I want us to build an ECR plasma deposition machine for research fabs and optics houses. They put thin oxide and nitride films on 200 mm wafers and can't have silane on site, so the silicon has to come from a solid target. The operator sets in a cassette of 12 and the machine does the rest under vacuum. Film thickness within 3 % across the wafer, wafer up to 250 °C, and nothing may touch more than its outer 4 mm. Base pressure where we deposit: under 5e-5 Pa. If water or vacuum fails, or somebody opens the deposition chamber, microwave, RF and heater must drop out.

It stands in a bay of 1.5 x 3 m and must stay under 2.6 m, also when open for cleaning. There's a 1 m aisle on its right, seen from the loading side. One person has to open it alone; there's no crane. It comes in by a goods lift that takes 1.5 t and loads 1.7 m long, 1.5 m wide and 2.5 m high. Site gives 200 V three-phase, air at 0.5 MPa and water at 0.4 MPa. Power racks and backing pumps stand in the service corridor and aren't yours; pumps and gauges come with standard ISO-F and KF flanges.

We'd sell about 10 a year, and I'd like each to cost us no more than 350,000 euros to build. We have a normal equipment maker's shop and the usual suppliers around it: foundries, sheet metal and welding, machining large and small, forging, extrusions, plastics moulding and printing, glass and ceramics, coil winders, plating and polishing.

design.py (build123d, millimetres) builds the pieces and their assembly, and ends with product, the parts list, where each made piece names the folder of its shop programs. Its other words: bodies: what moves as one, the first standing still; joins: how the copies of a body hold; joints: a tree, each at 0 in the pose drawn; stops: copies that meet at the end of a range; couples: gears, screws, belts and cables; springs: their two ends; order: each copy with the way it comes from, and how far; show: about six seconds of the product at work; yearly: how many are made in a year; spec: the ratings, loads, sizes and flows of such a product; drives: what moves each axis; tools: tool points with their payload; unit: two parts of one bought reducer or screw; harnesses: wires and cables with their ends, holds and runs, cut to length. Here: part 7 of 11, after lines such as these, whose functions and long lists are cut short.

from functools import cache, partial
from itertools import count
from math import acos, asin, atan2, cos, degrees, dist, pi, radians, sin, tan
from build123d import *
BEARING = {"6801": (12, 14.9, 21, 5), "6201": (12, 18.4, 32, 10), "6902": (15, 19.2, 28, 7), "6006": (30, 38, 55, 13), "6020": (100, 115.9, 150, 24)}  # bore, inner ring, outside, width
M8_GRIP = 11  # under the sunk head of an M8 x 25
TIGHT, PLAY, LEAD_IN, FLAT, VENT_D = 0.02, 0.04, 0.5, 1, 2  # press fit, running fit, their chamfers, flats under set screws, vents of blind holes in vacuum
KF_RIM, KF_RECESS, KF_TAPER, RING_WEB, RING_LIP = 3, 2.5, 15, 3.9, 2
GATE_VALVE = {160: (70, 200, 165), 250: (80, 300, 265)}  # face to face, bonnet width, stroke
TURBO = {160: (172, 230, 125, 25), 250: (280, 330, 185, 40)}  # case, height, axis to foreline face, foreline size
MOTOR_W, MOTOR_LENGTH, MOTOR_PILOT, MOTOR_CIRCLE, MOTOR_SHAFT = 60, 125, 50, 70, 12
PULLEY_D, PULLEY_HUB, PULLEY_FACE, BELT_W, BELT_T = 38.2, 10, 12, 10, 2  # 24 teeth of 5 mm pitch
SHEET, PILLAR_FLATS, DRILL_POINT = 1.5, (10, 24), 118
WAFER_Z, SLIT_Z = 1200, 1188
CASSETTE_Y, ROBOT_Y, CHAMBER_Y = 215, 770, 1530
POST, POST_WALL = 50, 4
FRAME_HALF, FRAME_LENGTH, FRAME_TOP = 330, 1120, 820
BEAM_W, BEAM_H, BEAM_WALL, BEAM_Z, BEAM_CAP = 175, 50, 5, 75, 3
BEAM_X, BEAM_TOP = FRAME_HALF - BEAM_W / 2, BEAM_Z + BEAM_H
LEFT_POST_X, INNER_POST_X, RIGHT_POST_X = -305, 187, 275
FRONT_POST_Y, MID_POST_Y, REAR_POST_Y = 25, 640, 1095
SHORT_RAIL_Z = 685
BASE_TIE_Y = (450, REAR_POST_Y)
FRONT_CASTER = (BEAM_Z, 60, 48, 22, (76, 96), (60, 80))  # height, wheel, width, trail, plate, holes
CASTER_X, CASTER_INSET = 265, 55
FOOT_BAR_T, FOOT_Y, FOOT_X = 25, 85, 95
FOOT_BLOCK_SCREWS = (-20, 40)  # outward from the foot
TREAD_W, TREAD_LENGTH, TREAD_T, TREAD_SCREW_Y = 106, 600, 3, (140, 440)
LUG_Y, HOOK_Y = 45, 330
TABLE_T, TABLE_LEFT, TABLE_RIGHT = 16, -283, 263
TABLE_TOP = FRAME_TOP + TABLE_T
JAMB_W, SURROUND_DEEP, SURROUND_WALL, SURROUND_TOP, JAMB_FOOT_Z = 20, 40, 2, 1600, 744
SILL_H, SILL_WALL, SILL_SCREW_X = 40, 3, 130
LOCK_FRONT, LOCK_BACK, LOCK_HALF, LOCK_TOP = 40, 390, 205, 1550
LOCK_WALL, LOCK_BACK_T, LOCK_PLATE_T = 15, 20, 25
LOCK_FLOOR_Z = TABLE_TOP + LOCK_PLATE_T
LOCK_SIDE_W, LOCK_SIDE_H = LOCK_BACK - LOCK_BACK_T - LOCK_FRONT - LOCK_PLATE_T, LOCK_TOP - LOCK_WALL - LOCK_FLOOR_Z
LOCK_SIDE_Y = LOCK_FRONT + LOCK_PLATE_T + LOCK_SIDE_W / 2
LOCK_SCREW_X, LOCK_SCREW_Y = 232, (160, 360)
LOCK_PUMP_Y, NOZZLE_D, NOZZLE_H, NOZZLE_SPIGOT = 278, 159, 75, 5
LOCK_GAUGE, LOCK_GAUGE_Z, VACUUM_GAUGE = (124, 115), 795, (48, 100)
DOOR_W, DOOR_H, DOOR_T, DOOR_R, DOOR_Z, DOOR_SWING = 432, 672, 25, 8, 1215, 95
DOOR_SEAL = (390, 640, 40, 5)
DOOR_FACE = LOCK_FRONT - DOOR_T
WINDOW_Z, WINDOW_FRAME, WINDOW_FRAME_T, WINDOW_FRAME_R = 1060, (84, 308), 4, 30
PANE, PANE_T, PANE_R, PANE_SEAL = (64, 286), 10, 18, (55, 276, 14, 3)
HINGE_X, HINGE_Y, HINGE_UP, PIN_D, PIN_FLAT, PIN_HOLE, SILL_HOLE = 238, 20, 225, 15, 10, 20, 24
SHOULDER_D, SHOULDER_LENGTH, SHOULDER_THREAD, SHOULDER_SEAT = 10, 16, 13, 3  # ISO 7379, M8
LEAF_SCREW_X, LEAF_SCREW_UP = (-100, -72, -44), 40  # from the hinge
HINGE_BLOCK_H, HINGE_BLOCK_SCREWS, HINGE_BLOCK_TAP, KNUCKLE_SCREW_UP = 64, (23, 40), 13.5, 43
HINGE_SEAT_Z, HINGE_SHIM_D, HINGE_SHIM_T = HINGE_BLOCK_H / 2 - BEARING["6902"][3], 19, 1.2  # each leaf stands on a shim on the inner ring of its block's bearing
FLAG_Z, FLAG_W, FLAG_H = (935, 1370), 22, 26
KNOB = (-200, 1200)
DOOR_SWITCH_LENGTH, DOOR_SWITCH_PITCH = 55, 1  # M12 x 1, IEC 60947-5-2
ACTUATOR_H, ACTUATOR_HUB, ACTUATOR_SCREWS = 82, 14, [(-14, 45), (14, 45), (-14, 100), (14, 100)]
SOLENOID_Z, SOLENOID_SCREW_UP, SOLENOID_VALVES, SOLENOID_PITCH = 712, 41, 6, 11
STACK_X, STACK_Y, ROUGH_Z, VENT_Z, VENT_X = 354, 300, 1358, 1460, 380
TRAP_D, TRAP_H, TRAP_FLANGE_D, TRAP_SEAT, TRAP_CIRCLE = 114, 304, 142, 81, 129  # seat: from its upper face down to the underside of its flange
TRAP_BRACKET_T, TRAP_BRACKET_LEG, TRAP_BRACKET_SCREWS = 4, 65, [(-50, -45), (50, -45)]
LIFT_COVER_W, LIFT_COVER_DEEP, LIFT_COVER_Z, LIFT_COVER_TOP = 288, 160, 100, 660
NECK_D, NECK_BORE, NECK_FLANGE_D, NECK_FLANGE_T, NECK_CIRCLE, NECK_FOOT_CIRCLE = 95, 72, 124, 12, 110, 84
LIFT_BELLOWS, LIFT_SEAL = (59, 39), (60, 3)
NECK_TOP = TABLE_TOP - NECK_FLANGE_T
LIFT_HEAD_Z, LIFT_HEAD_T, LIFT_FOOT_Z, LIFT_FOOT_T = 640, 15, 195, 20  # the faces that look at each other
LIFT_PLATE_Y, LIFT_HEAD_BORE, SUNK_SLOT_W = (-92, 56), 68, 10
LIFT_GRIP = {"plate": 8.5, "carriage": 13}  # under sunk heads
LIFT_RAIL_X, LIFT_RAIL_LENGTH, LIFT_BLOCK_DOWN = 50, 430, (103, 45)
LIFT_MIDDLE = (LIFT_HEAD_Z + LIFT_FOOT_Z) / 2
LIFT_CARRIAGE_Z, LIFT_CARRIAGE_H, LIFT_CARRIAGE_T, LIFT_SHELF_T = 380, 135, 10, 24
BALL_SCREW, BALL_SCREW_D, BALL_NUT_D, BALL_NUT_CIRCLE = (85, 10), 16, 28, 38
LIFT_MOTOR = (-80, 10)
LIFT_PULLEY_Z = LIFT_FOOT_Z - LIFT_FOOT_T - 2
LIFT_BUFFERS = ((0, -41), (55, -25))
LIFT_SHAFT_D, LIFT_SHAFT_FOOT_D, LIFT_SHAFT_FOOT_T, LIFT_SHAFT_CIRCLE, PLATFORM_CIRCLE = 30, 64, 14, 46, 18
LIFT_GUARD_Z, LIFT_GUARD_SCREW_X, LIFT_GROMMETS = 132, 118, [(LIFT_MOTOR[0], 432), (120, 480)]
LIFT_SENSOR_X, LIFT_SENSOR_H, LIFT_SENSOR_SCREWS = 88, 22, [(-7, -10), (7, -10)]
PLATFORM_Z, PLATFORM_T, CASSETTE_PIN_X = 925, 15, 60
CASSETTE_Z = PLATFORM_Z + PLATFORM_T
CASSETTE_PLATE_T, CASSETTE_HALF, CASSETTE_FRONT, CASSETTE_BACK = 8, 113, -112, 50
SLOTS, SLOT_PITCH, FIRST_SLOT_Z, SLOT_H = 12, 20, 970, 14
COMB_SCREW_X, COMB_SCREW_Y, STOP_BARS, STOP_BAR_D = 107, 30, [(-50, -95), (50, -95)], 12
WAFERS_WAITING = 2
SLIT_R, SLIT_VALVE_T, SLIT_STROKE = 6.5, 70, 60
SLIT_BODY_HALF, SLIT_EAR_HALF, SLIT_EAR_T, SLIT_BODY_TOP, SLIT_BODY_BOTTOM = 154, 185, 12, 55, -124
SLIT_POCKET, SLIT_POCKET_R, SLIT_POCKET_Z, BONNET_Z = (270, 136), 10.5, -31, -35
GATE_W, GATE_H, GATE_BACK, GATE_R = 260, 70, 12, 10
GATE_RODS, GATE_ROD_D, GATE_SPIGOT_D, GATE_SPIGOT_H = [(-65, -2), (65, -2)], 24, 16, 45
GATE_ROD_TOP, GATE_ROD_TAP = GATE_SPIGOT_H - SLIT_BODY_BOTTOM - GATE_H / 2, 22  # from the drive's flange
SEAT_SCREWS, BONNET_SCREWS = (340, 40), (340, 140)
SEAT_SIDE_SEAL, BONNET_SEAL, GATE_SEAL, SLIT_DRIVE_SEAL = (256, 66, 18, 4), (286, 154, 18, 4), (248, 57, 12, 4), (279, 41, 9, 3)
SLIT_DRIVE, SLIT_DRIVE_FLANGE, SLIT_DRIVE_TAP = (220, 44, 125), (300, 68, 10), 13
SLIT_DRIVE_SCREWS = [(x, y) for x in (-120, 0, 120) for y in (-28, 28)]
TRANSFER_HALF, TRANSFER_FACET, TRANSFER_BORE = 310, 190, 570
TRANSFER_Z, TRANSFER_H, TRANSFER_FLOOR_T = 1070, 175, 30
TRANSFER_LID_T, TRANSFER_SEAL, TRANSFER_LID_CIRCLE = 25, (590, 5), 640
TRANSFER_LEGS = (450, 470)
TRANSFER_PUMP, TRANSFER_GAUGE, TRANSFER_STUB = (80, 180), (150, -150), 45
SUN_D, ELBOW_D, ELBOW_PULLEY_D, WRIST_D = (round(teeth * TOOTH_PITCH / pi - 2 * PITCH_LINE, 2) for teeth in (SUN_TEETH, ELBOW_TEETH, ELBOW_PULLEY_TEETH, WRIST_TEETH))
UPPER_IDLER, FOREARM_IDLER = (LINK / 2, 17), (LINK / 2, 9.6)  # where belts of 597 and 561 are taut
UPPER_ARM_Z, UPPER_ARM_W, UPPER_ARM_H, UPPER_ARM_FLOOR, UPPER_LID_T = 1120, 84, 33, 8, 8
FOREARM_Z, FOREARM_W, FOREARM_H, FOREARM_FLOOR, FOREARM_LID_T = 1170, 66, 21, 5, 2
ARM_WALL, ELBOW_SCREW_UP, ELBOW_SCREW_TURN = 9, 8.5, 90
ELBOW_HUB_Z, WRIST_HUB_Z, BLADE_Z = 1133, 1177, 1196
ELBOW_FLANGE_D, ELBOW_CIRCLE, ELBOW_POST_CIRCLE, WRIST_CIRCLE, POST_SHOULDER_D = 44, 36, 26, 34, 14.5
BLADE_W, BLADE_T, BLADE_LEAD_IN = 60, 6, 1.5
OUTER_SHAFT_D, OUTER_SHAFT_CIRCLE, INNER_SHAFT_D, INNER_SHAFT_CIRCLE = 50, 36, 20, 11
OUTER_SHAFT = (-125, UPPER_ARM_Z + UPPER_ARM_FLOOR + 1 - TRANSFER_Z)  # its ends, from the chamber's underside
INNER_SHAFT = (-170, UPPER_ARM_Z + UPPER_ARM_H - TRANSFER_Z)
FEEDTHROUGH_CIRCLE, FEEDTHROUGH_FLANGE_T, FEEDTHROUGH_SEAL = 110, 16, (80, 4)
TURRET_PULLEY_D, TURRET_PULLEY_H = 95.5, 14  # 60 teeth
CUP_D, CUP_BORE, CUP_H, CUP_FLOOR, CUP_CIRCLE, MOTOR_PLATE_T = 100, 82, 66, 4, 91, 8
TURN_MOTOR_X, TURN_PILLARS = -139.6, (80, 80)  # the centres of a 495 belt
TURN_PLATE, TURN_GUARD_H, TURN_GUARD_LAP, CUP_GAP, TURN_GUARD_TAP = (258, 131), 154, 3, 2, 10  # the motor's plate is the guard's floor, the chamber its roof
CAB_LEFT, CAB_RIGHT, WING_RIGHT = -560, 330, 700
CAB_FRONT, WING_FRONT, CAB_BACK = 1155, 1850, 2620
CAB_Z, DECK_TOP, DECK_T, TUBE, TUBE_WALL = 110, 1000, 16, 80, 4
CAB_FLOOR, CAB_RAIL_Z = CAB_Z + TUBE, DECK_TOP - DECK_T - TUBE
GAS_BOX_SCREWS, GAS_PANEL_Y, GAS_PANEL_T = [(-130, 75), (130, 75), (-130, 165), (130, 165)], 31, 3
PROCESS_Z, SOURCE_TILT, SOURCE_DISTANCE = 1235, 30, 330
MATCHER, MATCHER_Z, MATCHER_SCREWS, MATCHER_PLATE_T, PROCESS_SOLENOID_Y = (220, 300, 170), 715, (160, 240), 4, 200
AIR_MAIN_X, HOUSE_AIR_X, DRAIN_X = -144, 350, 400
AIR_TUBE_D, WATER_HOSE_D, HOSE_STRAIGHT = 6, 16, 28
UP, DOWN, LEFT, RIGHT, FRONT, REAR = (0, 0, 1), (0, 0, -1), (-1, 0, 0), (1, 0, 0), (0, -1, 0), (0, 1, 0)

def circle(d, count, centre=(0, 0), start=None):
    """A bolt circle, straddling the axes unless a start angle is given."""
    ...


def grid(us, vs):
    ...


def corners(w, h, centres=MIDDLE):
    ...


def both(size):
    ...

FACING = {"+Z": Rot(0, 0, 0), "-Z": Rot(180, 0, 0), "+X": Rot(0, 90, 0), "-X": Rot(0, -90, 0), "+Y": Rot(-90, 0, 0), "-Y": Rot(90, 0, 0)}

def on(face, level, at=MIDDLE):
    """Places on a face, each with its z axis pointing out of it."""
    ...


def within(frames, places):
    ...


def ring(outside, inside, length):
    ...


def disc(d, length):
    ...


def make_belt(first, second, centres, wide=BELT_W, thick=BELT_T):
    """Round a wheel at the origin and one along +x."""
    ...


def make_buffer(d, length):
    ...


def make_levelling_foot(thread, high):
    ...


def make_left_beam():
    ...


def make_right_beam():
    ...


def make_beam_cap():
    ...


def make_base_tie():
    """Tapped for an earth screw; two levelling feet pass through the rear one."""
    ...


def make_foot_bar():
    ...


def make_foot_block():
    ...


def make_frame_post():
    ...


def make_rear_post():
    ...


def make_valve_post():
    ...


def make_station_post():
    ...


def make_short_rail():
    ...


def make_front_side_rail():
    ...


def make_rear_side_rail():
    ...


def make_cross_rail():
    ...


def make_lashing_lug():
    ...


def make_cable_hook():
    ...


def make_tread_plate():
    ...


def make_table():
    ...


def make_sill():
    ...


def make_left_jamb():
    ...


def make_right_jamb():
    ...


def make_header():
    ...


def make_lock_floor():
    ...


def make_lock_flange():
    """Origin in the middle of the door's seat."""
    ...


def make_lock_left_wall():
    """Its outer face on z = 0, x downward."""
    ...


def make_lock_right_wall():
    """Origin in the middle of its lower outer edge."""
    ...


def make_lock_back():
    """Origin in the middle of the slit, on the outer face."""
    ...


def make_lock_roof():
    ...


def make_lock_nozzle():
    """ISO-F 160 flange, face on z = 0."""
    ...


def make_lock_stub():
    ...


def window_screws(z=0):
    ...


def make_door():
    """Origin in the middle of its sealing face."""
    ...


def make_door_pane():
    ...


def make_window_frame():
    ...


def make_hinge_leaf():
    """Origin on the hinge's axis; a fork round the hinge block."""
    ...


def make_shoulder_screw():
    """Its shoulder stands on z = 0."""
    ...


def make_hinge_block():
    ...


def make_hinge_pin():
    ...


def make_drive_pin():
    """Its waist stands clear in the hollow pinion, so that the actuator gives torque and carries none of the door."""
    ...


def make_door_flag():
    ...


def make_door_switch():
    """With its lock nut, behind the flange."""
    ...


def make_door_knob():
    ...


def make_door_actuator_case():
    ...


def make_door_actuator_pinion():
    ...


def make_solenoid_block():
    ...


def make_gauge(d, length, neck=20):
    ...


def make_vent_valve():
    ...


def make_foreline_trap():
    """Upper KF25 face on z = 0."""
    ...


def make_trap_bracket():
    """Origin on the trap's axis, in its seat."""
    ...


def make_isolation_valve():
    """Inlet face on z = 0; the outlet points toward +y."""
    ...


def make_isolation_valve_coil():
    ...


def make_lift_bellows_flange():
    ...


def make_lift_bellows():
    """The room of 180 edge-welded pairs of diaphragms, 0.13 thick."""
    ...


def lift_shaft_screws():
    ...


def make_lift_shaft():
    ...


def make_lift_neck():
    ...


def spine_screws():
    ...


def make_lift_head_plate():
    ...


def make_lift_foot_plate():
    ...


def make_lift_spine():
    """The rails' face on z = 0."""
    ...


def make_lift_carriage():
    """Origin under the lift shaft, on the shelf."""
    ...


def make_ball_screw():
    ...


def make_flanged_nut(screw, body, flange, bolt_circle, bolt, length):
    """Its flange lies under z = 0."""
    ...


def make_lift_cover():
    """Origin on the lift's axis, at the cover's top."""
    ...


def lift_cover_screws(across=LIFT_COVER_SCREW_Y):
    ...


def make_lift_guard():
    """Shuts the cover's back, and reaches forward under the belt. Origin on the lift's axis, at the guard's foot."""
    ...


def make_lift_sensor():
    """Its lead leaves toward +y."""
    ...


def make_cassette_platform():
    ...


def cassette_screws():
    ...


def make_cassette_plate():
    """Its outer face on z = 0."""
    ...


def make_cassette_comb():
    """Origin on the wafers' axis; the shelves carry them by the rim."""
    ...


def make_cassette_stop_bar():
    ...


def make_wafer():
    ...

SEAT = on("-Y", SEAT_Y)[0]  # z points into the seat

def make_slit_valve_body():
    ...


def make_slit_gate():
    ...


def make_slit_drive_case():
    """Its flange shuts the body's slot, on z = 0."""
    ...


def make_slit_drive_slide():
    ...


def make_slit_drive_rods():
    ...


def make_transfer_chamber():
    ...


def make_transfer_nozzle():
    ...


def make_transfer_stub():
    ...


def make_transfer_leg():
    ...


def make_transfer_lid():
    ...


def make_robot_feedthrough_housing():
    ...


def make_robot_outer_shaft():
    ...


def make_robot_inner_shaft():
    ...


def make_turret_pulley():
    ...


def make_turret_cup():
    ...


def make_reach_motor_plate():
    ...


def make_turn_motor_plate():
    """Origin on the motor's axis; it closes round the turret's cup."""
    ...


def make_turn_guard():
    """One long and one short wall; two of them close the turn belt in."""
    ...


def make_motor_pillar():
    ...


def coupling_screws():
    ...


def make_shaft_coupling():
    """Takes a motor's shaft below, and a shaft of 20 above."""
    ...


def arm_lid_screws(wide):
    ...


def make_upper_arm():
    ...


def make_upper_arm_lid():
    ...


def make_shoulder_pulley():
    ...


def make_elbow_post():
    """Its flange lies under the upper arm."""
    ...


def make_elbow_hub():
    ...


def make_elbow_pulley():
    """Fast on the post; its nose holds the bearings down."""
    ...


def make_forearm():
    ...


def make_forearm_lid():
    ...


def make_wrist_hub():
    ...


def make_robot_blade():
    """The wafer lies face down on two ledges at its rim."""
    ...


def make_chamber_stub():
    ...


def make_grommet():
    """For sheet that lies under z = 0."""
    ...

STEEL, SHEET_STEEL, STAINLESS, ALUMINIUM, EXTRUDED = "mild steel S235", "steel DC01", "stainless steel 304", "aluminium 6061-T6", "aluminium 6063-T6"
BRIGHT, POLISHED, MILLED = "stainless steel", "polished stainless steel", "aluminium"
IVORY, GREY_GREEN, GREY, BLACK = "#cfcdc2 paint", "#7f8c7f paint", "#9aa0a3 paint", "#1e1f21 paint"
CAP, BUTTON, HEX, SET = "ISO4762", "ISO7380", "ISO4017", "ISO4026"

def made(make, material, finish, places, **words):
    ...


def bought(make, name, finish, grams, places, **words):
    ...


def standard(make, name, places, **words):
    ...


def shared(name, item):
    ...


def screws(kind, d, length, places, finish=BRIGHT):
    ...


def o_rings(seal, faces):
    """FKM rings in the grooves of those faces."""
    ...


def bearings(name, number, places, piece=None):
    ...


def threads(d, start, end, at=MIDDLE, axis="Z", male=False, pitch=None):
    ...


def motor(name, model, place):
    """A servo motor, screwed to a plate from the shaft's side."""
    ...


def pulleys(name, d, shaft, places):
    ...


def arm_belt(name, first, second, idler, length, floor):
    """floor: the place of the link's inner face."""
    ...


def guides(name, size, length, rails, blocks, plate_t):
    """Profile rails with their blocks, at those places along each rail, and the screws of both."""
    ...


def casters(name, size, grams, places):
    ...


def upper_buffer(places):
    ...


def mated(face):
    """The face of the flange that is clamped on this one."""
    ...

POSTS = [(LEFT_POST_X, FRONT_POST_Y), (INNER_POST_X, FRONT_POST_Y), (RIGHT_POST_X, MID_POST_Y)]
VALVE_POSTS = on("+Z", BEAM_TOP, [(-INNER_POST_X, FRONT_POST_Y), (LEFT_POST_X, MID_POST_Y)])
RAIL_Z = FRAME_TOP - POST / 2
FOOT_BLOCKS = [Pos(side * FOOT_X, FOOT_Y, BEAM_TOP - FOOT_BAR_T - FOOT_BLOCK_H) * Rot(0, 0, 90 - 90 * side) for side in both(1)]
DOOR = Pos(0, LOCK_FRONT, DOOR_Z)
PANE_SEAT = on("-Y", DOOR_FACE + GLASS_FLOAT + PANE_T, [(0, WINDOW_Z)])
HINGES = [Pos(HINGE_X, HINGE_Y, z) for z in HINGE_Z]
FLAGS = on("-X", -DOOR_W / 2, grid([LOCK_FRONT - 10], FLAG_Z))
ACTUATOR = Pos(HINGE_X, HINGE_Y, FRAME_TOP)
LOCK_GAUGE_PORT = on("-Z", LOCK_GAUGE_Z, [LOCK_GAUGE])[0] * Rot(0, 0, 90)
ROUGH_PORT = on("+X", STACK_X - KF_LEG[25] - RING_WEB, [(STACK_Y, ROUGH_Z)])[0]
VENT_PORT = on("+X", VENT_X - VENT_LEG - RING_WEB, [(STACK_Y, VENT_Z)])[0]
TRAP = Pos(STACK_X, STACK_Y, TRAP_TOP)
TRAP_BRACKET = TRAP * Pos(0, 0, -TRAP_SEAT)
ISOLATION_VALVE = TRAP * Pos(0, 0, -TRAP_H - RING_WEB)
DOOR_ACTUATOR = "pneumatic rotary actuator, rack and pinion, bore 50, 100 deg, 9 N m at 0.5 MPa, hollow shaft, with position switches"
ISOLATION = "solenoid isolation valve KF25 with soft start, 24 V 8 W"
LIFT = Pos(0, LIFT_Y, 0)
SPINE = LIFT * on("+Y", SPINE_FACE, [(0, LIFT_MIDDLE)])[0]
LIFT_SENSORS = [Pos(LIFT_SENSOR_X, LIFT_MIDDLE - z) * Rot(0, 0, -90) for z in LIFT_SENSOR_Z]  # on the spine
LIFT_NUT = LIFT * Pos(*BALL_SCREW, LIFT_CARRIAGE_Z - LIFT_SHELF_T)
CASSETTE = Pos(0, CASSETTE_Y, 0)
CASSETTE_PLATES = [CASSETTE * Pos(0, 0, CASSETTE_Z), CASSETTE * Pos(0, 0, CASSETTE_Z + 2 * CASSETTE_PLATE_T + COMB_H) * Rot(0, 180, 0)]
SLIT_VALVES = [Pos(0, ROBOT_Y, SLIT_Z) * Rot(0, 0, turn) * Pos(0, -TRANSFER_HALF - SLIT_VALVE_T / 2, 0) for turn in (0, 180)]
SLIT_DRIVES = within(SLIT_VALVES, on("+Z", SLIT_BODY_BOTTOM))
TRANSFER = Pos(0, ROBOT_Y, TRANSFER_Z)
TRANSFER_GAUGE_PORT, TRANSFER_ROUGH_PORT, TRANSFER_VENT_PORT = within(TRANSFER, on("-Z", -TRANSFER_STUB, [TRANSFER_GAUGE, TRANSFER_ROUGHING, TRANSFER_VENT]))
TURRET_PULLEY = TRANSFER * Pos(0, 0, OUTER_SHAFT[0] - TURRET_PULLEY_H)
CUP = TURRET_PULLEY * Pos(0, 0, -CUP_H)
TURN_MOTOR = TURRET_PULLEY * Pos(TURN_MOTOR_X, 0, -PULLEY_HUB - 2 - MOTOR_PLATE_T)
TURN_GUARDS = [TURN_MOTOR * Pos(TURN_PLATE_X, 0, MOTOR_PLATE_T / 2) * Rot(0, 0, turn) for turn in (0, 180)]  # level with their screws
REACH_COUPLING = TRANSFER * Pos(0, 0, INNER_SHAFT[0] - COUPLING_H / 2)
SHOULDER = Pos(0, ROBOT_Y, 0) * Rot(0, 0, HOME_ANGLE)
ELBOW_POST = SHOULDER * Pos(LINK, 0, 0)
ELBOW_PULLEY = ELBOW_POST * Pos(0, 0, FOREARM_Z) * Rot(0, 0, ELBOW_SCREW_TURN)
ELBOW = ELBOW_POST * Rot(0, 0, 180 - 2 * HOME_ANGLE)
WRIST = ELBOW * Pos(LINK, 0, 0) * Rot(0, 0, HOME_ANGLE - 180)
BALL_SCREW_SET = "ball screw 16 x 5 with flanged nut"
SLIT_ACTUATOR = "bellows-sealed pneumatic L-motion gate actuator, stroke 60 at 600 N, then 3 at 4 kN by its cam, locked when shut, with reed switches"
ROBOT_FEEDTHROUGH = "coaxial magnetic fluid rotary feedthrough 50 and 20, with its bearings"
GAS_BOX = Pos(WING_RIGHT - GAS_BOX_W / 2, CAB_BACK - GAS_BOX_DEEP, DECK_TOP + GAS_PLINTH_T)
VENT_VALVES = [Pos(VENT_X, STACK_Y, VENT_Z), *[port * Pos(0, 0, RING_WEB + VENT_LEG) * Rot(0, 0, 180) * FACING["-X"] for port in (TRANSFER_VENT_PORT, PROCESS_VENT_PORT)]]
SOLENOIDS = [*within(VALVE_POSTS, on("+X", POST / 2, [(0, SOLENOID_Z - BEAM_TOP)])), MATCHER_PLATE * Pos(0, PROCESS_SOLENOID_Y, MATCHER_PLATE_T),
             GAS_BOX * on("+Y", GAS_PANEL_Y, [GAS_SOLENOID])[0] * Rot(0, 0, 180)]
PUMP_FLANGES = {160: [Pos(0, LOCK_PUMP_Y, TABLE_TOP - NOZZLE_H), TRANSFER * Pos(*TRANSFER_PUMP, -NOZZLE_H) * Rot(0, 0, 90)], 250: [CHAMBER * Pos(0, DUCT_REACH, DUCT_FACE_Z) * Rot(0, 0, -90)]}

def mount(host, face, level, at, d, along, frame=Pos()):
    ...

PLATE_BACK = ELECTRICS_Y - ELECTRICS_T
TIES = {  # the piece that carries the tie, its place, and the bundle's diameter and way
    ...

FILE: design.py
    "air tee tie": mount("Left beam", "+X", BEAM_W - FRAME_HALF, (830, BEAM_TOP - BEAM_H / 2), 8, REAR),
    **{f"air main tie {k}": mount("Left beam", "+Z", BEAM_TOP, (-INNER_POST_X, y), 8, REAR) for k, y in enumerate((500, 220), 1)},
    **{f"air front tie {k}": mount("Valve post", "+Y", POST, (-INNER_POST_X, z), 8, UP) for k, z in enumerate((290, 520), 1)},
    "air riser tie": mount("Station post", "+X", LEFT_POST_X + POST / 2, (MID_POST_Y, 440), 8, UP),
    "gas post tie": mount("Rear post-2", "-Y", REAR_POST_Y - POST / 2, (RIGHT_POST_X, 450), 7, UP),
    "gas side tie": mount("Rear side rail-2", "+X", RIGHT_POST_X + POST / 2, (860, RAIL_Z), 7, REAR),
    "gas chamber tie": mount("Transfer chamber", "+X", TRANSFER_HALF, (700, 1150), 7, UP),
    "source rail tie": mount("Long rail-2", "-Z", CAB_RAIL_Z, (CAB_LEFT + 60, 2250), 24, REAR),
    "source bend tie": mount("Long rail-2", "-Z", CAB_RAIL_Z, (CAB_LEFT + 60, 2120), 24, REAR),
    "source deck tie": mount("Deck", "-Z", DECK_TOP - DECK_T, (-250, 1880), 22, RIGHT),
    "gas cable tie": mount("Gas panel", "+Y", GAS_PANEL_Y, (-60, 110), 14, UP, GAS_BOX),
    "gas air tie": mount("Electrics plate", "-Y", PLATE_BACK, (490, 815), 8, UP),
    "gas deck tie": mount("Deck", "-Z", DECK_TOP - DECK_T, (540, 2360), 22, REAR),
    "gas rail tie": mount("Long rail-4", "-Z", CAB_RAIL_Z, (CAB_RIGHT - TUBE / 2, 1950), 22, RIGHT),
    "cooling post tie": mount("Side post-1", "-X", CAB_RIGHT - TUBE, (WING_FRONT - 50, 400), 22, REAR),
    "cooling pump tie": mount("Main turbo pump", "-Z", -TURBO[250][1], (100, -40), 14, REAR, PUMP_FLANGES[250][0] * Pos(0, 0, -GATE_VALVE[250][0] - 2 * RING_WEB)),
    "cooling matcher tie": mount("RF matcher", "-Z", MATCHER_Z - MATCHER[0] / 2, (110, 1620), 20, REAR),
    "drain tie": mount("Rear base rail", "-Z", CAB_Z, (DRAIN_X, CAB_BACK - TUBE / 2), 12, REAR),
    "water": mount("Wing base rail", "-Z", CAB_Z, (455, WING_FRONT + TUBE / 2), WATER_HOSE_D, REAR)}

# The ties go through holes in these pieces; elsewhere they have a mount.
TIE_CARRIERS = ("Left beam", "Short rail", "Valve post", "Station post", "Table", "Electrics plate", "Lift guard", "Gas panel", "Shelf",
                "Base tie", "Rear post", "Deck", "Long rail", "Side post", "Rear base rail", "Wing base rail", "Wing side rail")
MOUNTED_TIES = {name: seat for name, seat in TIES.items() if seat[0].partition("-")[0] not in TIE_CARRIERS}

PARTS = {
    # Front frame
    "Left beam": made(make_left_beam, STEEL, IVORY, [Pos(-BEAM_X, FRAME_LENGTH / 2, BEAM_Z) * Rot(0, 0, 180)]),
    "Right beam": made(make_right_beam, STEEL, IVORY, [Pos(BEAM_X, FRAME_LENGTH / 2, BEAM_Z)]),
    "Beam cap": made(make_beam_cap, STEEL, IVORY, [place for face, y in (("-Y", BEAM_CAP), ("+Y", FRAME_LENGTH - BEAM_CAP)) for place in on(face, y, grid(both(BEAM_X), [BEAM_Z + BEAM_H / 2]))]),
    "Base tie": made(make_base_tie, STEEL, IVORY, on("+X", BEAM_W / 2 - BEAM_X, grid(BASE_TIE_Y, [BEAM_Z + BEAM_H / 2]))),
    "Foot bar": made(make_foot_bar, STEEL, IVORY, [Pos(0, FOOT_Y, BEAM_TOP - FOOT_BAR_T)]),
    "Frame post": made(make_frame_post, STEEL, IVORY, on("+Z", BEAM_TOP, POSTS)),
    "Rear post": made(make_rear_post, STEEL, IVORY, on("+Z", BEAM_TOP, grid((LEFT_POST_X, RIGHT_POST_X), [REAR_POST_Y]))),
    "Valve post": made(make_valve_post, STEEL, IVORY, VALVE_POSTS[:1]),
    "Station post": made(make_station_post, STEEL, IVORY, VALVE_POSTS[1:]),
    "Short rail": made(make_short_rail, STEEL, IVORY, on("+X", LEFT_POST_X + POST / 2, [(FRONT_POST_Y, SHORT_RAIL_Z)])),
    "Front side rail": made(make_front_side_rail, STEEL, IVORY, on("+Y", POST, grid((LEFT_POST_X, *both(INNER_POST_X)), [RAIL_Z]))),
    "Rear side rail": made(make_rear_side_rail, STEEL, IVORY, on("+Y", MID_POST_Y + POST / 2, grid((LEFT_POST_X, RIGHT_POST_X), [RAIL_Z]))),
    "Cross rail": made(make_cross_rail, STEEL, IVORY, on("+Z", RAIL_Z, grid([0], (MID_POST_Y, REAR_POST_Y)))),
    "Lashing lug": made(make_lashing_lug, STEEL, IVORY, [Pos(-FRAME_HALF, LUG_Y - 20, BEAM_Z + 15) * Rot(90, 180, 0)]),
    "Cable hook": made(make_cable_hook, STEEL, IVORY, [Pos(FRAME_HALF + 3, HOOK_Y, BEAM_Z + 15) * Rot(0, 0, -45)]),
    **casters("Front caster", FRONT_CASTER, 500, on("+Z", BEAM_Z, grid(both(CASTER_X), (CASTER_INSET, FRAME_LENGTH - CASTER_INSET)))),
    "Foot block": made(make_foot_block, STEEL, "blackened steel", FOOT_BLOCKS),
    "Foot block screw": screws(CAP, 8, 70, within(FOOT_BLOCKS, on("-Z", 8.5, grid(FOOT_BLOCK_SCREWS, [0])))),
    "Front levelling foot": bought(partial(make_levelling_foot, 16, 90), "levelling foot M16, pad 60", BRIGHT, 400, on("+Z", 0, grid(both(FOOT_X), [FOOT_Y])), threads=threads(16, 90, 34, male=True)),
    "Tread plate": made(make_tread_plate, STAINLESS, BRIGHT, [Pos(CASTER_X, 0, BEAM_TOP)]),
    "Tread screw": screws(CAP, 8, 25, on("+Z", BEAM_TOP + TREAD_T, grid([CASTER_X], TREAD_SCREW_Y)), "blackened steel"),
    "Table": made(make_table, STAINLESS, BRIGHT, [Pos(0, 0, FRAME_TOP)]),
    "Table screw": screws(CAP, 8, 25, on("+Z", TABLE_TOP, grid(both(INNER_POST_X), (MID_POST_Y, REAR_POST_Y)))),
    "Sill": made(make_sill, STAINLESS, BRIGHT, [Pos(0, SURROUND_DEEP / 2, TABLE_TOP + SILL_H / 2)]),
    "Left jamb": made(make_left_jamb, STAINLESS, BRIGHT, [Pos(TABLE_LEFT + JAMB_W / 2, SURROUND_DEEP / 2, TABLE_TOP)]),
    "Right jamb": made(make_right_jamb, STAINLESS, BRIGHT, [Pos(TABLE_RIGHT + JAMB_W / 2, SURROUND_DEEP / 2, JAMB_FOOT_Z)]),
    "Header": made(make_header, STAINLESS, BRIGHT, on("+X", TABLE_LEFT, [(SURROUND_DEEP / 2, SURROUND_TOP - JAMB_W / 2)])),
    "Sill screw": screws(CAP, 5, 20, on("-Z", FRAME_TOP, grid(both(SILL_SCREW_X), [SURROUND_DEEP / 2]))),
    # Load lock
    "Lock floor": made(make_lock_floor, STAINLESS, BRIGHT, [Pos(0, 0, TABLE_TOP)]),
    "Lock flange": made(make_lock_flange, STAINLESS, BRIGHT, [DOOR]),
    "Lock left wall": made(make_lock_left_wall, STAINLESS, BRIGHT, on("+X", -LOCK_HALF, [(LOCK_SIDE_Y, LOCK_FLOOR_Z + LOCK_SIDE_H / 2)])),
    "Lock right wall": made(make_lock_right_wall, STAINLESS, BRIGHT, [Pos(LOCK_HALF, LOCK_SIDE_Y, LOCK_FLOOR_Z)]),
    "Lock back": made(make_lock_back, STAINLESS, BRIGHT, [Pos(0, LOCK_BACK, SLIT_Z)]),
    "Lock roof": made(make_lock_roof, STAINLESS, BRIGHT, [Pos(0, LOCK_SIDE_Y + LOCK_BACK_T / 2, LOCK_TOP - LOCK_WALL)]),
    "Lock nozzle": made(make_lock_nozzle, STAINLESS, BRIGHT, [Pos(0, LOCK_PUMP_Y, TABLE_TOP - NOZZLE_H)]),
    "Lock gauge stub": shared("Chamber stub", made(make_chamber_stub, STAINLESS, BRIGHT, [LOCK_GAUGE_PORT])),
    "Roughing stub": shared("Lock stub", made(make_lock_stub, STAINLESS, BRIGHT, [ROUGH_PORT])),
    "Vent stub": shared("Lock stub", made(make_lock_stub, STAINLESS, BRIGHT, [VENT_PORT])),
    "Lock floor screw": screws(HEX, 10, 35, on("+Z", LOCK_FLOOR_Z, grid(both(LOCK_SCREW_X), LOCK_SCREW_Y))),
    # Door
    "Door seal": o_rings(DOOR_SEAL, [DOOR * FACING["-Y"]]),
    "Door": made(make_door, STAINLESS, POLISHED, [DOOR]),
    "Door pane seal": shared("Pane seal", o_rings(PANE_SEAL, PANE_SEAT)),
    "Door pane": made(make_door_pane, "borosilicate glass 3.3", "clear", PANE_SEAT),
    "Pane cushion": shared("Pane seal", o_rings(PANE_SEAL, within(PANE_SEAT, on("-Z", PANE_T)))),
    "Window frame": made(make_window_frame, STAINLESS, POLISHED, on("-Y", DOOR_FACE, [(0, WINDOW_Z)])),
    "Window frame screw": screws(BUTTON, 3, 12, on("-Y", DOOR_FACE - WINDOW_FRAME_T, window_screws(WINDOW_Z))),
    "Hinge leaf": made(make_hinge_leaf, STAINLESS, POLISHED, HINGES),
    "Hinge leaf screw": bought(make_shoulder_screw, "shoulder screw ISO 7379, 10 x 16, M8, hardened stainless steel", BRIGHT, 24,
                               within(HINGES, on("-Y", DOOR_FACE - HINGE_Y + SHOULDER_SEAT, grid(LEAF_SCREW_X, both(LEAF_SCREW_UP)))), threads=threads(8, 0, -SHOULDER_THREAD, male=True)),
    "Hinge block": made(make_hinge_block, ALUMINIUM, "#23357f anodised aluminium", HINGES),
    "Hinge block screw": screws(CAP, 6, 35, within(HINGES, on("+Y", LOCK_FRONT + LOCK_PLATE_T - HINGE_Y, corners(*HINGE_BLOCK_SCREWS)))),
    **bearings("Hinge bearing", "6902", within(HINGES, on("+Z", HINGE_SEAT_Z))),
    "Hinge shim": bought(partial(ring, HINGE_SHIM_D, PIN_D + 0.1, HINGE_SHIM_T), "stainless shim ring 15 x 19 x 1.2", BRIGHT, 1, within(HINGES, on("+Z", HINGE_BLOCK_H / 2))),
    "Drive pin": made(make_drive_pin, STAINLESS, BRIGHT, HINGES[:1]),
    "Hinge pin": made(make_hinge_pin, STAINLESS, BRIGHT, HINGES[1:]),
    "Knuckle set screw": screws(SET, 6, 10, within(HINGES, on("-Y", -PIN_D / 2 - 9, grid([0], both(KNUCKLE_SCREW_UP))))),
    "Door flag": made(make_door_flag, STEEL, "blackened steel", FLAGS),
    "Door flag screw": screws(CAP, 4, 25, within(FLAGS, on("+Z", FLAG_W - 4.5, grid(both(FLAG_H / 4), [0])))),
    "Door switch": bought(make_door_switch, "inductive proximity switch M12 x 1 with lock nut, range 4, 24 V PNP", "nickel", 30, on("+Y", LOCK_FRONT, grid([-(DOOR_W + FLAG_W) / 2], FLAG_Z)), threads=threads(12, 45, 0, male=True, pitch=DOOR_SWITCH_PITCH)),
    "Door knob": bought(make_door_knob, "mushroom knob 22, M6 stud", "dark grey plastic", 12, on("-Y", DOOR_FACE, [KNOB]), threads=threads(6, 0, -10, male=True)),
    "Door actuator case": bought(make_door_actuator_case, DOOR_ACTUATOR, "#4b554c paint", 1300, [ACTUATOR], threads=threads(6, 0, -14, ACTUATOR_SCREWS)),
    "Door actuator pinion": bought(make_door_actuator_pinion, DOOR_ACTUATOR, "steel", 300, [ACTUATOR], threads=threads(6, -15, -PIN_D / 2, [(0, -ACTUATOR_H - ACTUATOR_HUB / 2)], "Y")),
    "Door actuator screw": screws(CAP, 6, 20, within(ACTUATOR, on("+Z", TABLE_T - 6.5, ACTUATOR_SCREWS))),
    "Pinion set screw": screws(SET, 6, 10, within(ACTUATOR, on("-Y", -PIN_D / 2 - 9, [(0, -ACTUATOR_H - ACTUATOR_HUB / 2)]))),
    "Solenoid block": bought(make_solenoid_block, "manifold of six 5/2 solenoid valves 24 V 0.4 W", "#8b8d90 plastic", 350, SOLENOIDS),
    "Solenoid block screw": screws(CAP, 5, 16, within(SOLENOIDS, on("+Z", 12, grid(both(SOLENOID_SCREW_UP), [0])))),
    # Roughing line
    "Lock gauge": shared("Vacuum gauge", bought(partial(make_gauge, *VACUUM_GAUGE), "Pirani and cold cathode gauge KF25, 24 V 2 W", "#c2910f plastic", 650, [mated(LOCK_GAUGE_PORT) * Rot(0, 0, 90)])),
    "Vent valve": bought(make_vent_valve, "pneumatic vent valve KF25 to 1/4 face seal, normally closed, with 3.4 kPa relief", BRIGHT, 450, VENT_VALVES),
    "Foreline trap": bought(make_foreline_trap, "in-line foreline trap KF25, stainless mesh", GREY, 2600, [TRAP], threads=threads(5, -TRAP_SEAT, 12 - TRAP_SEAT, circle(TRAP_CIRCLE, 4))),
    "Trap bracket": made(make_trap_bracket, STAINLESS, BRIGHT, [TRAP_BRACKET]),
    "Trap screw": screws(BUTTON, 5, 10, within(TRAP_BRACKET, on("-Z", -TRAP_BRACKET_T, circle(TRAP_CIRCLE, 4)))),
    "Trap bracket screw": screws(CAP, 6, 12, within(TRAP_BRACKET, on("+X", LOCK_HALF - STACK_X + TRAP_BRACKET_T, TRAP_BRACKET_SCREWS))),
    "Isolation valve": bought(make_isolation_valve, ISOLATION, POLISHED, 1500, [ISOLATION_VALVE]),
    "Isolation valve coil": bought(make_isolation_valve_coil, ISOLATION, "black plastic", 300, [ISOLATION_VALVE]),
    # Cassette lift
    "Lift bellows flange": made(make_lift_bellows_flange, STAINLESS, BRIGHT, within(LIFT, on("+Z", NECK_TOP))),
    "Lift flange seal": shared("O-ring 57x3", o_rings(LIFT_SEAL, within(LIFT, on("+Z", TABLE_TOP)))),
    "Lift bellows": made(make_lift_bellows, "stainless steel 316L", BRIGHT, within(LIFT, on("+Z", LIFT_CARRIAGE_Z + LIFT_SHAFT_FOOT_T))),
    "Lift shaft": made(make_lift_shaft, STAINLESS, BRIGHT, within(LIFT, on("+Z", LIFT_CARRIAGE_Z))),
    "Lift neck": made(make_lift_neck, STAINLESS, POLISHED, within(LIFT, on("+Z", LIFT_HEAD_Z + LIFT_HEAD_T))),
    "Lift neck screw": screws(CAP, 6, 35, within(LIFT, on("-Z", NECK_TOP - NECK_FLANGE_T, circle(NECK_CIRCLE, 4)))),
    "Lift head plate": made(make_lift_head_plate, ALUMINIUM, MILLED, within(LIFT, on("+Z", LIFT_HEAD_Z))),
    "Lift head screw": screws(CAP, 6, 20, within(LIFT, on("-Z", LIFT_HEAD_Z + LIFT_HEAD_T - LIFT_GRIP["plate"], circle(NECK_FOOT_CIRCLE, 4)))),
    "Lift spine": made(make_lift_spine, ALUMINIUM, MILLED, [SPINE]),
    "Spine top screw": screws(CAP, 6, 20, within(LIFT, on("+Z", LIFT_HEAD_Z + LIFT_HEAD_T - 6.5, spine_screws()))),
    "Lift foot plate": made(make_lift_foot_plate, ALUMINIUM, MILLED, within(LIFT, on("+Z", LIFT_FOOT_Z - LIFT_FOOT_T))),
    "Spine foot screw": screws(CAP, 6, 20, within(LIFT, on("-Z", LIFT_FOOT_Z - LIFT_GRIP["plate"], spine_screws()))),
    **guides("Lift", 15, LIFT_RAIL_LENGTH, within(SPINE, on("+Z", 0, grid(both(LIFT_RAIL_X), [0]))), [LIFT_MIDDLE - LIFT_CARRIAGE_Z + z for z in LIFT_BLOCK_DOWN], LIFT_CARRIAGE_T),
    "Lift carriage": made(make_lift_carriage, ALUMINIUM, MILLED, within(LIFT, on("+Z", LIFT_CARRIAGE_Z))),
    "Lift shaft screw": screws(CAP, 5, 20, within(LIFT, on("-Z", LIFT_CARRIAGE_Z - LIFT_GRIP["carriage"], lift_shaft_screws()))),
    "Lift ball screw": bought(make_ball_screw, BALL_SCREW_SET, "steel", 720, within(LIFT, on("+Z", LIFT_FOOT_Z, [BALL_SCREW]))),
    "Lift ball nut": bought(partial(make_flanged_nut, BALL_SCREW_D, BALL_NUT_D, 48, BALL_NUT_CIRCLE, 5, 32), BALL_SCREW_SET, "steel", 190, [LIFT_NUT]),
    "Lift nut screw": screws(CAP, 5, 20, within(LIFT_NUT, on("-Z", -10, circle(BALL_NUT_CIRCLE, 4)))),
    **bearings("Lift bearing", "6201", [LIFT * Pos(*BALL_SCREW, z) for z in (LIFT_FOOT_Z - BEARING["6201"][3], LIFT_HEAD_Z)]),
    **motor("Lift motor", "Brake servo motor", LIFT * on("-Z", LIFT_FOOT_Z, [LIFT_MOTOR])[0]),
    **pulleys("Lift pulley", PULLEY_D, MOTOR_SHAFT, within(LIFT, on("-Z", LIFT_PULLEY_Z, [LIFT_MOTOR, BALL_SCREW]))),
    "Lift belt": bought(partial(make_belt, PULLEY_D, PULLEY_D, dist(LIFT_MOTOR, BALL_SCREW)), "timing belt 450-5M-10", "black rubber", 18, [LIFT * Pos(*LIFT_MOTOR, LIFT_PULLEY_Z - PULLEY_HUB - PULLEY_FACE)], material="rubber CR"),
    "Lift lower buffer": bought(partial(make_buffer, 12, LIFT_CARRIAGE_Z - LIFT_CARRIAGE_H - LIFT_FOOT_Z), "urethane-tipped stop 12 x 50, M6", "black plastic", 35, within(LIFT, on("+Z", LIFT_FOOT_Z, LIFT_BUFFERS[:1])), threads=threads(6, 0, -10, male=True)),
    "Lift upper buffer": upper_buffer(within(LIFT, on("-Z", LIFT_HEAD_Z, LIFT_BUFFERS[1:]))),
    "Lift sensor": bought(make_lift_sensor, "flat inductive proximity switch, 24 V PNP, with lead", "#c9781f plastic", 40, within(SPINE, LIFT_SENSORS)),
    "Lift sensor screw": screws(CAP, 4, 25, within(within(SPINE, LIFT_SENSORS), on("+Z", LIFT_SENSOR_H - 4.5, LIFT_SENSOR_SCREWS))),
    "Lift guard": made(make_lift_guard, SHEET_STEEL, GREY_GREEN, within(LIFT, on("+Z", LIFT_GUARD_Z))),
    "Lift guard screw": screws(BUTTON, 4, 8, within(LIFT, on("+Y", LIFT_PLATE_Y[1] + SHEET, lift_cover_screws(both(LIFT_GUARD_SCREW_X))))),
    "Grommet": bought(make_grommet, "rubber grommet, hole 32, bore 26", "black rubber", 4, within(LIFT, on("+Y", LIFT_PLATE_Y[1] + SHEET, LIFT_GROMMETS)), material="rubber CR"),
    "Lift cover": made(make_lift_cover, SHEET_STEEL, GREY_GREEN, within(LIFT, on("+Z", LIFT_COVER_TOP))),
    "Lift cover screw": screws(BUTTON, 4, 8, within(LIFT, on("-X", -LIFT_COVER_W / 2, lift_cover_screws()) + on("+X", LIFT_COVER_W / 2, lift_cover_screws()))),
    "Cassette platform": made(make_cassette_platform, ALUMINIUM, MILLED, within(CASSETTE, on("+Z", PLATFORM_Z))),
    "Platform screw": screws(CAP, 5, 20, within(LIFT, on("+Z", CASSETTE_Z - 5.5, circle(PLATFORM_CIRCLE, 4)))),
    "Cassette pin": standard(partial(disc, 6, 16), "ISO2338 6x16", within(CASSETTE, on("+Z", CASSETTE_Z - 10, grid(both(CASSETTE_PIN_X), [0])))),
    "Cassette plate": made(make_cassette_plate, ALUMINIUM, MILLED, CASSETTE_PLATES),

    "Cassette comb": made(make_cassette_comb, ALUMINIUM, MILLED, [CASSETTE * Pos(0, 0, CASSETTE_Z + CASSETTE_PLATE_T) * Rot(0, 0, turn) for turn in (0, 180)]),
    "Cassette stop bar": made(make_cassette_stop_bar, ALUMINIUM, MILLED, within(CASSETTE, on("+Z", CASSETTE_Z + CASSETTE_PLATE_T, STOP_BARS))),
    "Cassette screw": screws(CAP, 4, 12, within(CASSETTE_PLATES, on("-Z", 4.5, cassette_screws()))),
    "Wafer": bought(make_wafer, "silicon wafer 200 mm", "#50545e plastic", 53, [CASSETTE * Pos(0, 0, FIRST_SLOT_Z + k * SLOT_PITCH) for k in range(SLOTS - WAFERS_WAITING, SLOTS)] + [Pos(0, CHAMBER_Y, PROCESS_Z)], material="crystal silicon", prop=True),
    # Slit valves
    "Slit valve body": made(make_slit_valve_body, ALUMINIUM, MILLED, SLIT_VALVES),
    "Slit gate": made(make_slit_gate, ALUMINIUM, MILLED, SLIT_VALVES),
    "Slit gate seal": o_rings(GATE_SEAL, within(SLIT_VALVES, [SEAT])),
    "Slit port seal": o_rings(SEAT_SIDE_SEAL, within(SLIT_VALVES, on("-Y", -SLIT_VALVE_T / 2))),
    "Slit bonnet seal": o_rings(BONNET_SEAL, within(SLIT_VALVES, on("+Y", SLIT_VALVE_T / 2, [(0, BONNET_Z)]))),
    "Slit drive case": bought(make_slit_drive_case, SLIT_ACTUATOR, MILLED, 1900, SLIT_DRIVES),
    "Slit drive slide": bought(make_slit_drive_slide, SLIT_ACTUATOR, MILLED, 500, SLIT_DRIVES),
    "Slit drive rods": bought(make_slit_drive_rods, SLIT_ACTUATOR, BRIGHT, 1500, SLIT_DRIVES, threads=threads(6, GATE_ROD_TOP, GATE_ROD_TOP - GATE_ROD_TAP, GATE_RODS)),
    "Slit gate screw": screws(CAP, 6, 35, within(SLIT_VALVES, on("+Z", GATE_H / 2 - 6.5, GATE_RODS))),
    "Slit drive seal": o_rings(SLIT_DRIVE_SEAL, SLIT_DRIVES),
    "Slit drive screw": screws(CAP, 6, 20, within(SLIT_DRIVES, on("-Z", -SLIT_DRIVE_FLANGE[2], SLIT_DRIVE_SCREWS))),
    "Slit port screw": screws(CAP, 8, 25, within(SLIT_VALVES, on("+Y", SLIT_EAR_T - SLIT_VALVE_T / 2, corners(*SEAT_SCREWS)))),
    "Slit bonnet screw": screws(CAP, 8, 25, within(SLIT_VALVES, on("-Y", SLIT_VALVE_T / 2 - SLIT_EAR_T, corners(*BONNET_SCREWS, [(0, BONNET_Z)])))),
    # Transfer chamber
    "Transfer chamber": made(make_transfer_chamber, ALUMINIUM, MILLED, [TRANSFER], threads=threads(12, 0, 24, corners(*TRANSFER_LEGS)) + threads(6, 0, 13, corners(*TURN_PILLARS, [(TURN_MOTOR_X, 0)]))),
    "Transfer nozzle": made(make_transfer_nozzle, ALUMINIUM, MILLED, [TRANSFER * Pos(*TRANSFER_PUMP, -NOZZLE_H)]),
    **{f"Transfer {job} stub": shared("Transfer stub", made(make_transfer_stub, ALUMINIUM, MILLED, [port]))
       for job, port in (("gauge", TRANSFER_GAUGE_PORT), ("roughing", TRANSFER_ROUGH_PORT), ("vent", TRANSFER_VENT_PORT))},
    "Transfer gauge": shared("Vacuum gauge", bought(partial(make_gauge, *VACUUM_GAUGE), "Pirani and cold cathode gauge KF25, 24 V 2 W", "#c2910f plastic", 650, [mated(TRANSFER_GAUGE_PORT) * Rot(0, 0, 90)])),
    "Transfer leg": made(make_transfer_leg, STAINLESS, BRIGHT, within(TRANSFER, on("-Z", 0, corners(*TRANSFER_LEGS))), threads=threads(12, 0, -18, male=True)),
    "Transfer leg screw": screws(CAP, 12, 30, on("-Z", FRAME_TOP, corners(*TRANSFER_LEGS, [(0, ROBOT_Y)]))),
    "Transfer lid seal": o_rings(TRANSFER_SEAL, within(TRANSFER, on("+Z", TRANSFER_H))),
    "Transfer lid": made(make_transfer_lid, ALUMINIUM, MILLED, within(TRANSFER, on("+Z", TRANSFER_H))),
    "Transfer lid screw": screws(CAP, 8, 25, within(TRANSFER, on("+Z", TRANSFER_H + M8_GRIP, circle(TRANSFER_LID_CIRCLE, 4)))),
    # Robot
    "Robot feedthrough housing": bought(make_robot_feedthrough_housing, ROBOT_FEEDTHROUGH, BRIGHT, 3300, [TRANSFER]),
    "Robot outer shaft": bought(make_robot_outer_shaft, ROBOT_FEEDTHROUGH, BRIGHT, 2400, [TRANSFER], threads=[t for end, into in zip(OUTER_SHAFT, (12, -12)) for t in threads(4, end, end + into, circle(OUTER_SHAFT_CIRCLE, 4))]),
    "Robot inner shaft": bought(make_robot_inner_shaft, ROBOT_FEEDTHROUGH, BRIGHT, 800, within(SHOULDER, on("+Z", TRANSFER_Z)), threads=threads(4, INNER_SHAFT[1], INNER_SHAFT[1] - 12, circle(INNER_SHAFT_CIRCLE, 3))),
    "Robot feedthrough seal": shared("O-ring 76x4", o_rings(FEEDTHROUGH_SEAL, [TRANSFER])),
    "Robot feedthrough screw": screws(CAP, 8, 25, within(TRANSFER, on("-Z", -M8_GRIP, circle(FEEDTHROUGH_CIRCLE, 6)))),
    "Turret pulley": bought(make_turret_pulley, "timing pulley 5M, 60 teeth, bore 22, four holes", MILLED, 250, [TURRET_PULLEY]),
    "Turret cup": made(make_turret_cup, ALUMINIUM, MILLED, [CUP]),
    "Turret cup screw": screws(CAP, 4, 25, within(CUP, on("-Z", CUP_H - CUP_FLOOR, circle(OUTER_SHAFT_CIRCLE, 4)))),
    "Reach motor plate": made(make_reach_motor_plate, ALUMINIUM, MILLED, within(CUP, on("+Z", -MOTOR_PLATE_T))),
    "Reach plate screw": screws(CAP, 4, 16, within(CUP, on("-Z", -MOTOR_PLATE_T, circle(CUP_CIRCLE, 4, start=0)))),
    **motor("Reach motor", "Gear motor", CUP * Pos(0, 0, -MOTOR_PLATE_T)),
    "Reach coupling": shared("Shaft coupling", made(make_shaft_coupling, STAINLESS, BRIGHT, [REACH_COUPLING])),
    "Reach coupling set screw": screws(SET, 6, 10, [REACH_COUPLING * on("+Y", d / 2 - FLAT + 10, [at])[0] for d, at in zip((MOTOR_SHAFT, INNER_SHAFT_D), coupling_screws())]),
    "Turn motor pillar": shared("Motor pillar", made(make_motor_pillar, STAINLESS, BRIGHT, within(TRANSFER, on("-Z", 0, corners(*TURN_PILLARS, [(TURN_MOTOR_X, 0)]))), threads=threads(6, 0, -9, male=True))),
    "Turn motor plate": made(make_turn_motor_plate, ALUMINIUM, MILLED, [TURN_MOTOR]),
    "Turn plate screw": screws(CAP, 6, 20, within(TURN_MOTOR, on("-Z", 0, corners(*TURN_PILLARS)))),
    **motor("Turn motor", "Gear motor", TURN_MOTOR),
    **pulleys("Turn pulley", PULLEY_D, MOTOR_SHAFT, within(TURN_MOTOR, on("+Z", MOTOR_PLATE_T + 2))),
    "Turn belt": bought(partial(make_belt, PULLEY_D, TURRET_PULLEY_D, -TURN_MOTOR_X), "timing belt 495-5M-10", "black rubber", 20, [TURRET_PULLEY * Pos(TURN_MOTOR_X, 0, 2)], material="rubber CR"),
    "Turn guard": made(make_turn_guard, STAINLESS, BRIGHT, within(TURN_GUARDS, on("+Z", -MOTOR_PLATE_T / 2 - TURN_GUARD_LAP))),
    "Turn guard screw": screws(BUTTON, 4, 8, within(TURN_GUARDS, on("+X", TURN_PLATE[0] / 2 + SHEET) + on("-Y", -TURN_PLATE[1] / 2 - SHEET))),
    "Upper arm": made(make_upper_arm, ALUMINIUM, MILLED, within(SHOULDER, on("+Z", UPPER_ARM_Z))),
    "Shoulder pulley": made(make_shoulder_pulley, ALUMINIUM, MILLED, within(TRANSFER, on("+Z", OUTER_SHAFT[1]))),
    "Shoulder pulley screw": screws(CAP, 4, 25, within(TRANSFER, on("+Z", OUTER_SHAFT[1] + 15.5, circle(OUTER_SHAFT_CIRCLE, 4)))),
    **arm_belt("Upper arm", SUN_D, ELBOW_D, UPPER_IDLER, 597, SHOULDER * Pos(0, 0, UPPER_ARM_Z + UPPER_ARM_FLOOR)),
    "Upper arm idler screw": screws(CAP, 5, 16, within(SHOULDER, on("-Z", UPPER_ARM_Z, [UPPER_IDLER]))),
    "Upper arm lid": made(make_upper_arm_lid, ALUMINIUM, MILLED, within(SHOULDER, on("+Z", UPPER_ARM_Z + UPPER_ARM_H))),
    "Upper arm lid screw": screws(CAP, 4, 16, within(SHOULDER, on("+Z", UPPER_ARM_Z + UPPER_ARM_H + UPPER_LID_T, arm_lid_screws(UPPER_ARM_W) + circle(INNER_SHAFT_CIRCLE, 3)))),
    "Elbow post": made(make_elbow_post, STAINLESS, BRIGHT, within(ELBOW_POST, on("+Z", UPPER_ARM_Z))),
    "Elbow post screw": screws(CAP, 4, 12, within(ELBOW_POST, on("-Z", UPPER_ARM_Z - 5, circle(ELBOW_POST_CIRCLE, 3)))),
    **bearings("Elbow bearing", "6801", [ELBOW * Pos(0, 0, z) for z in (ELBOW_HUB_Z, FOREARM_Z - BEARING["6801"][3])], "Arm bearing"),
    "Elbow hub": made(make_elbow_hub, STAINLESS, BRIGHT, within(ELBOW, on("+Z", ELBOW_HUB_Z))),
    "Forearm": made(make_forearm, ALUMINIUM, MILLED, within(ELBOW, on("+Z", FOREARM_Z))),
    "Forearm screw": screws(BUTTON, 3, 12, within(ELBOW, on("+Z", FOREARM_Z + FOREARM_FLOOR, circle(ELBOW_CIRCLE, 4)))),
    "Elbow pulley": made(make_elbow_pulley, STAINLESS, BRIGHT, [ELBOW_PULLEY]),
    "Elbow pulley set screw": screws(SET, 4, 8, within(ELBOW_PULLEY, on("+Y", BEARING["6801"][0] / 2 - FLAT + 8, [(0, ELBOW_SCREW_UP)]))),
    **bearings("Wrist bearing", "6801", [WRIST * Pos(0, 0, z) for z in (WRIST_HUB_Z, FOREARM_Z + FOREARM_H - BEARING["6801"][3])], "Arm bearing"),
    "Wrist hub": made(make_wrist_hub, ALUMINIUM, MILLED, within(WRIST, on("+Z", WRIST_HUB_Z))),
    "Wrist washer": bought(partial(ring, POST_SHOULDER_D, 5.3, 1.2), "stainless washer 5.3 x 14.5 x 1.2", BRIGHT, 1.4, within(WRIST, on("+Z", FOREARM_Z + FOREARM_H))),
    "Wrist screw": screws(BUTTON, 5, 10, within(WRIST, on("+Z", FOREARM_Z + FOREARM_H + 1.2))),
    **arm_belt("Forearm", ELBOW_PULLEY_D, WRIST_D, FOREARM_IDLER, 561, ELBOW * Pos(0, 0, FOREARM_Z + FOREARM_FLOOR)),
    "Forearm idler screw": screws(BUTTON, 5, 10, within(ELBOW, on("-Z", FOREARM_Z, [FOREARM_IDLER]))),
    "Forearm lid": made(make_forearm_lid, "aluminium 5052-H32", MILLED, within(ELBOW, on("+Z", FOREARM_Z + FOREARM_H))),
    "Forearm lid screw": screws(BUTTON, 3, 8, within(ELBOW, on("+Z", FOREARM_Z + FOREARM_H + FOREARM_LID_T, arm_lid_screws(FOREARM_W)))),
    "Robot blade": made(make_robot_blade, "ceramic Al2O3", "#ece8dc ceramic", within(WRIST, on("+Z", BLADE_Z))),
    "Robot blade screw": screws(BUTTON, 3, 12, within(WRIST, on("+Z", BLADE_Z + BLADE_T, circle(WRIST_CIRCLE, 4)))),
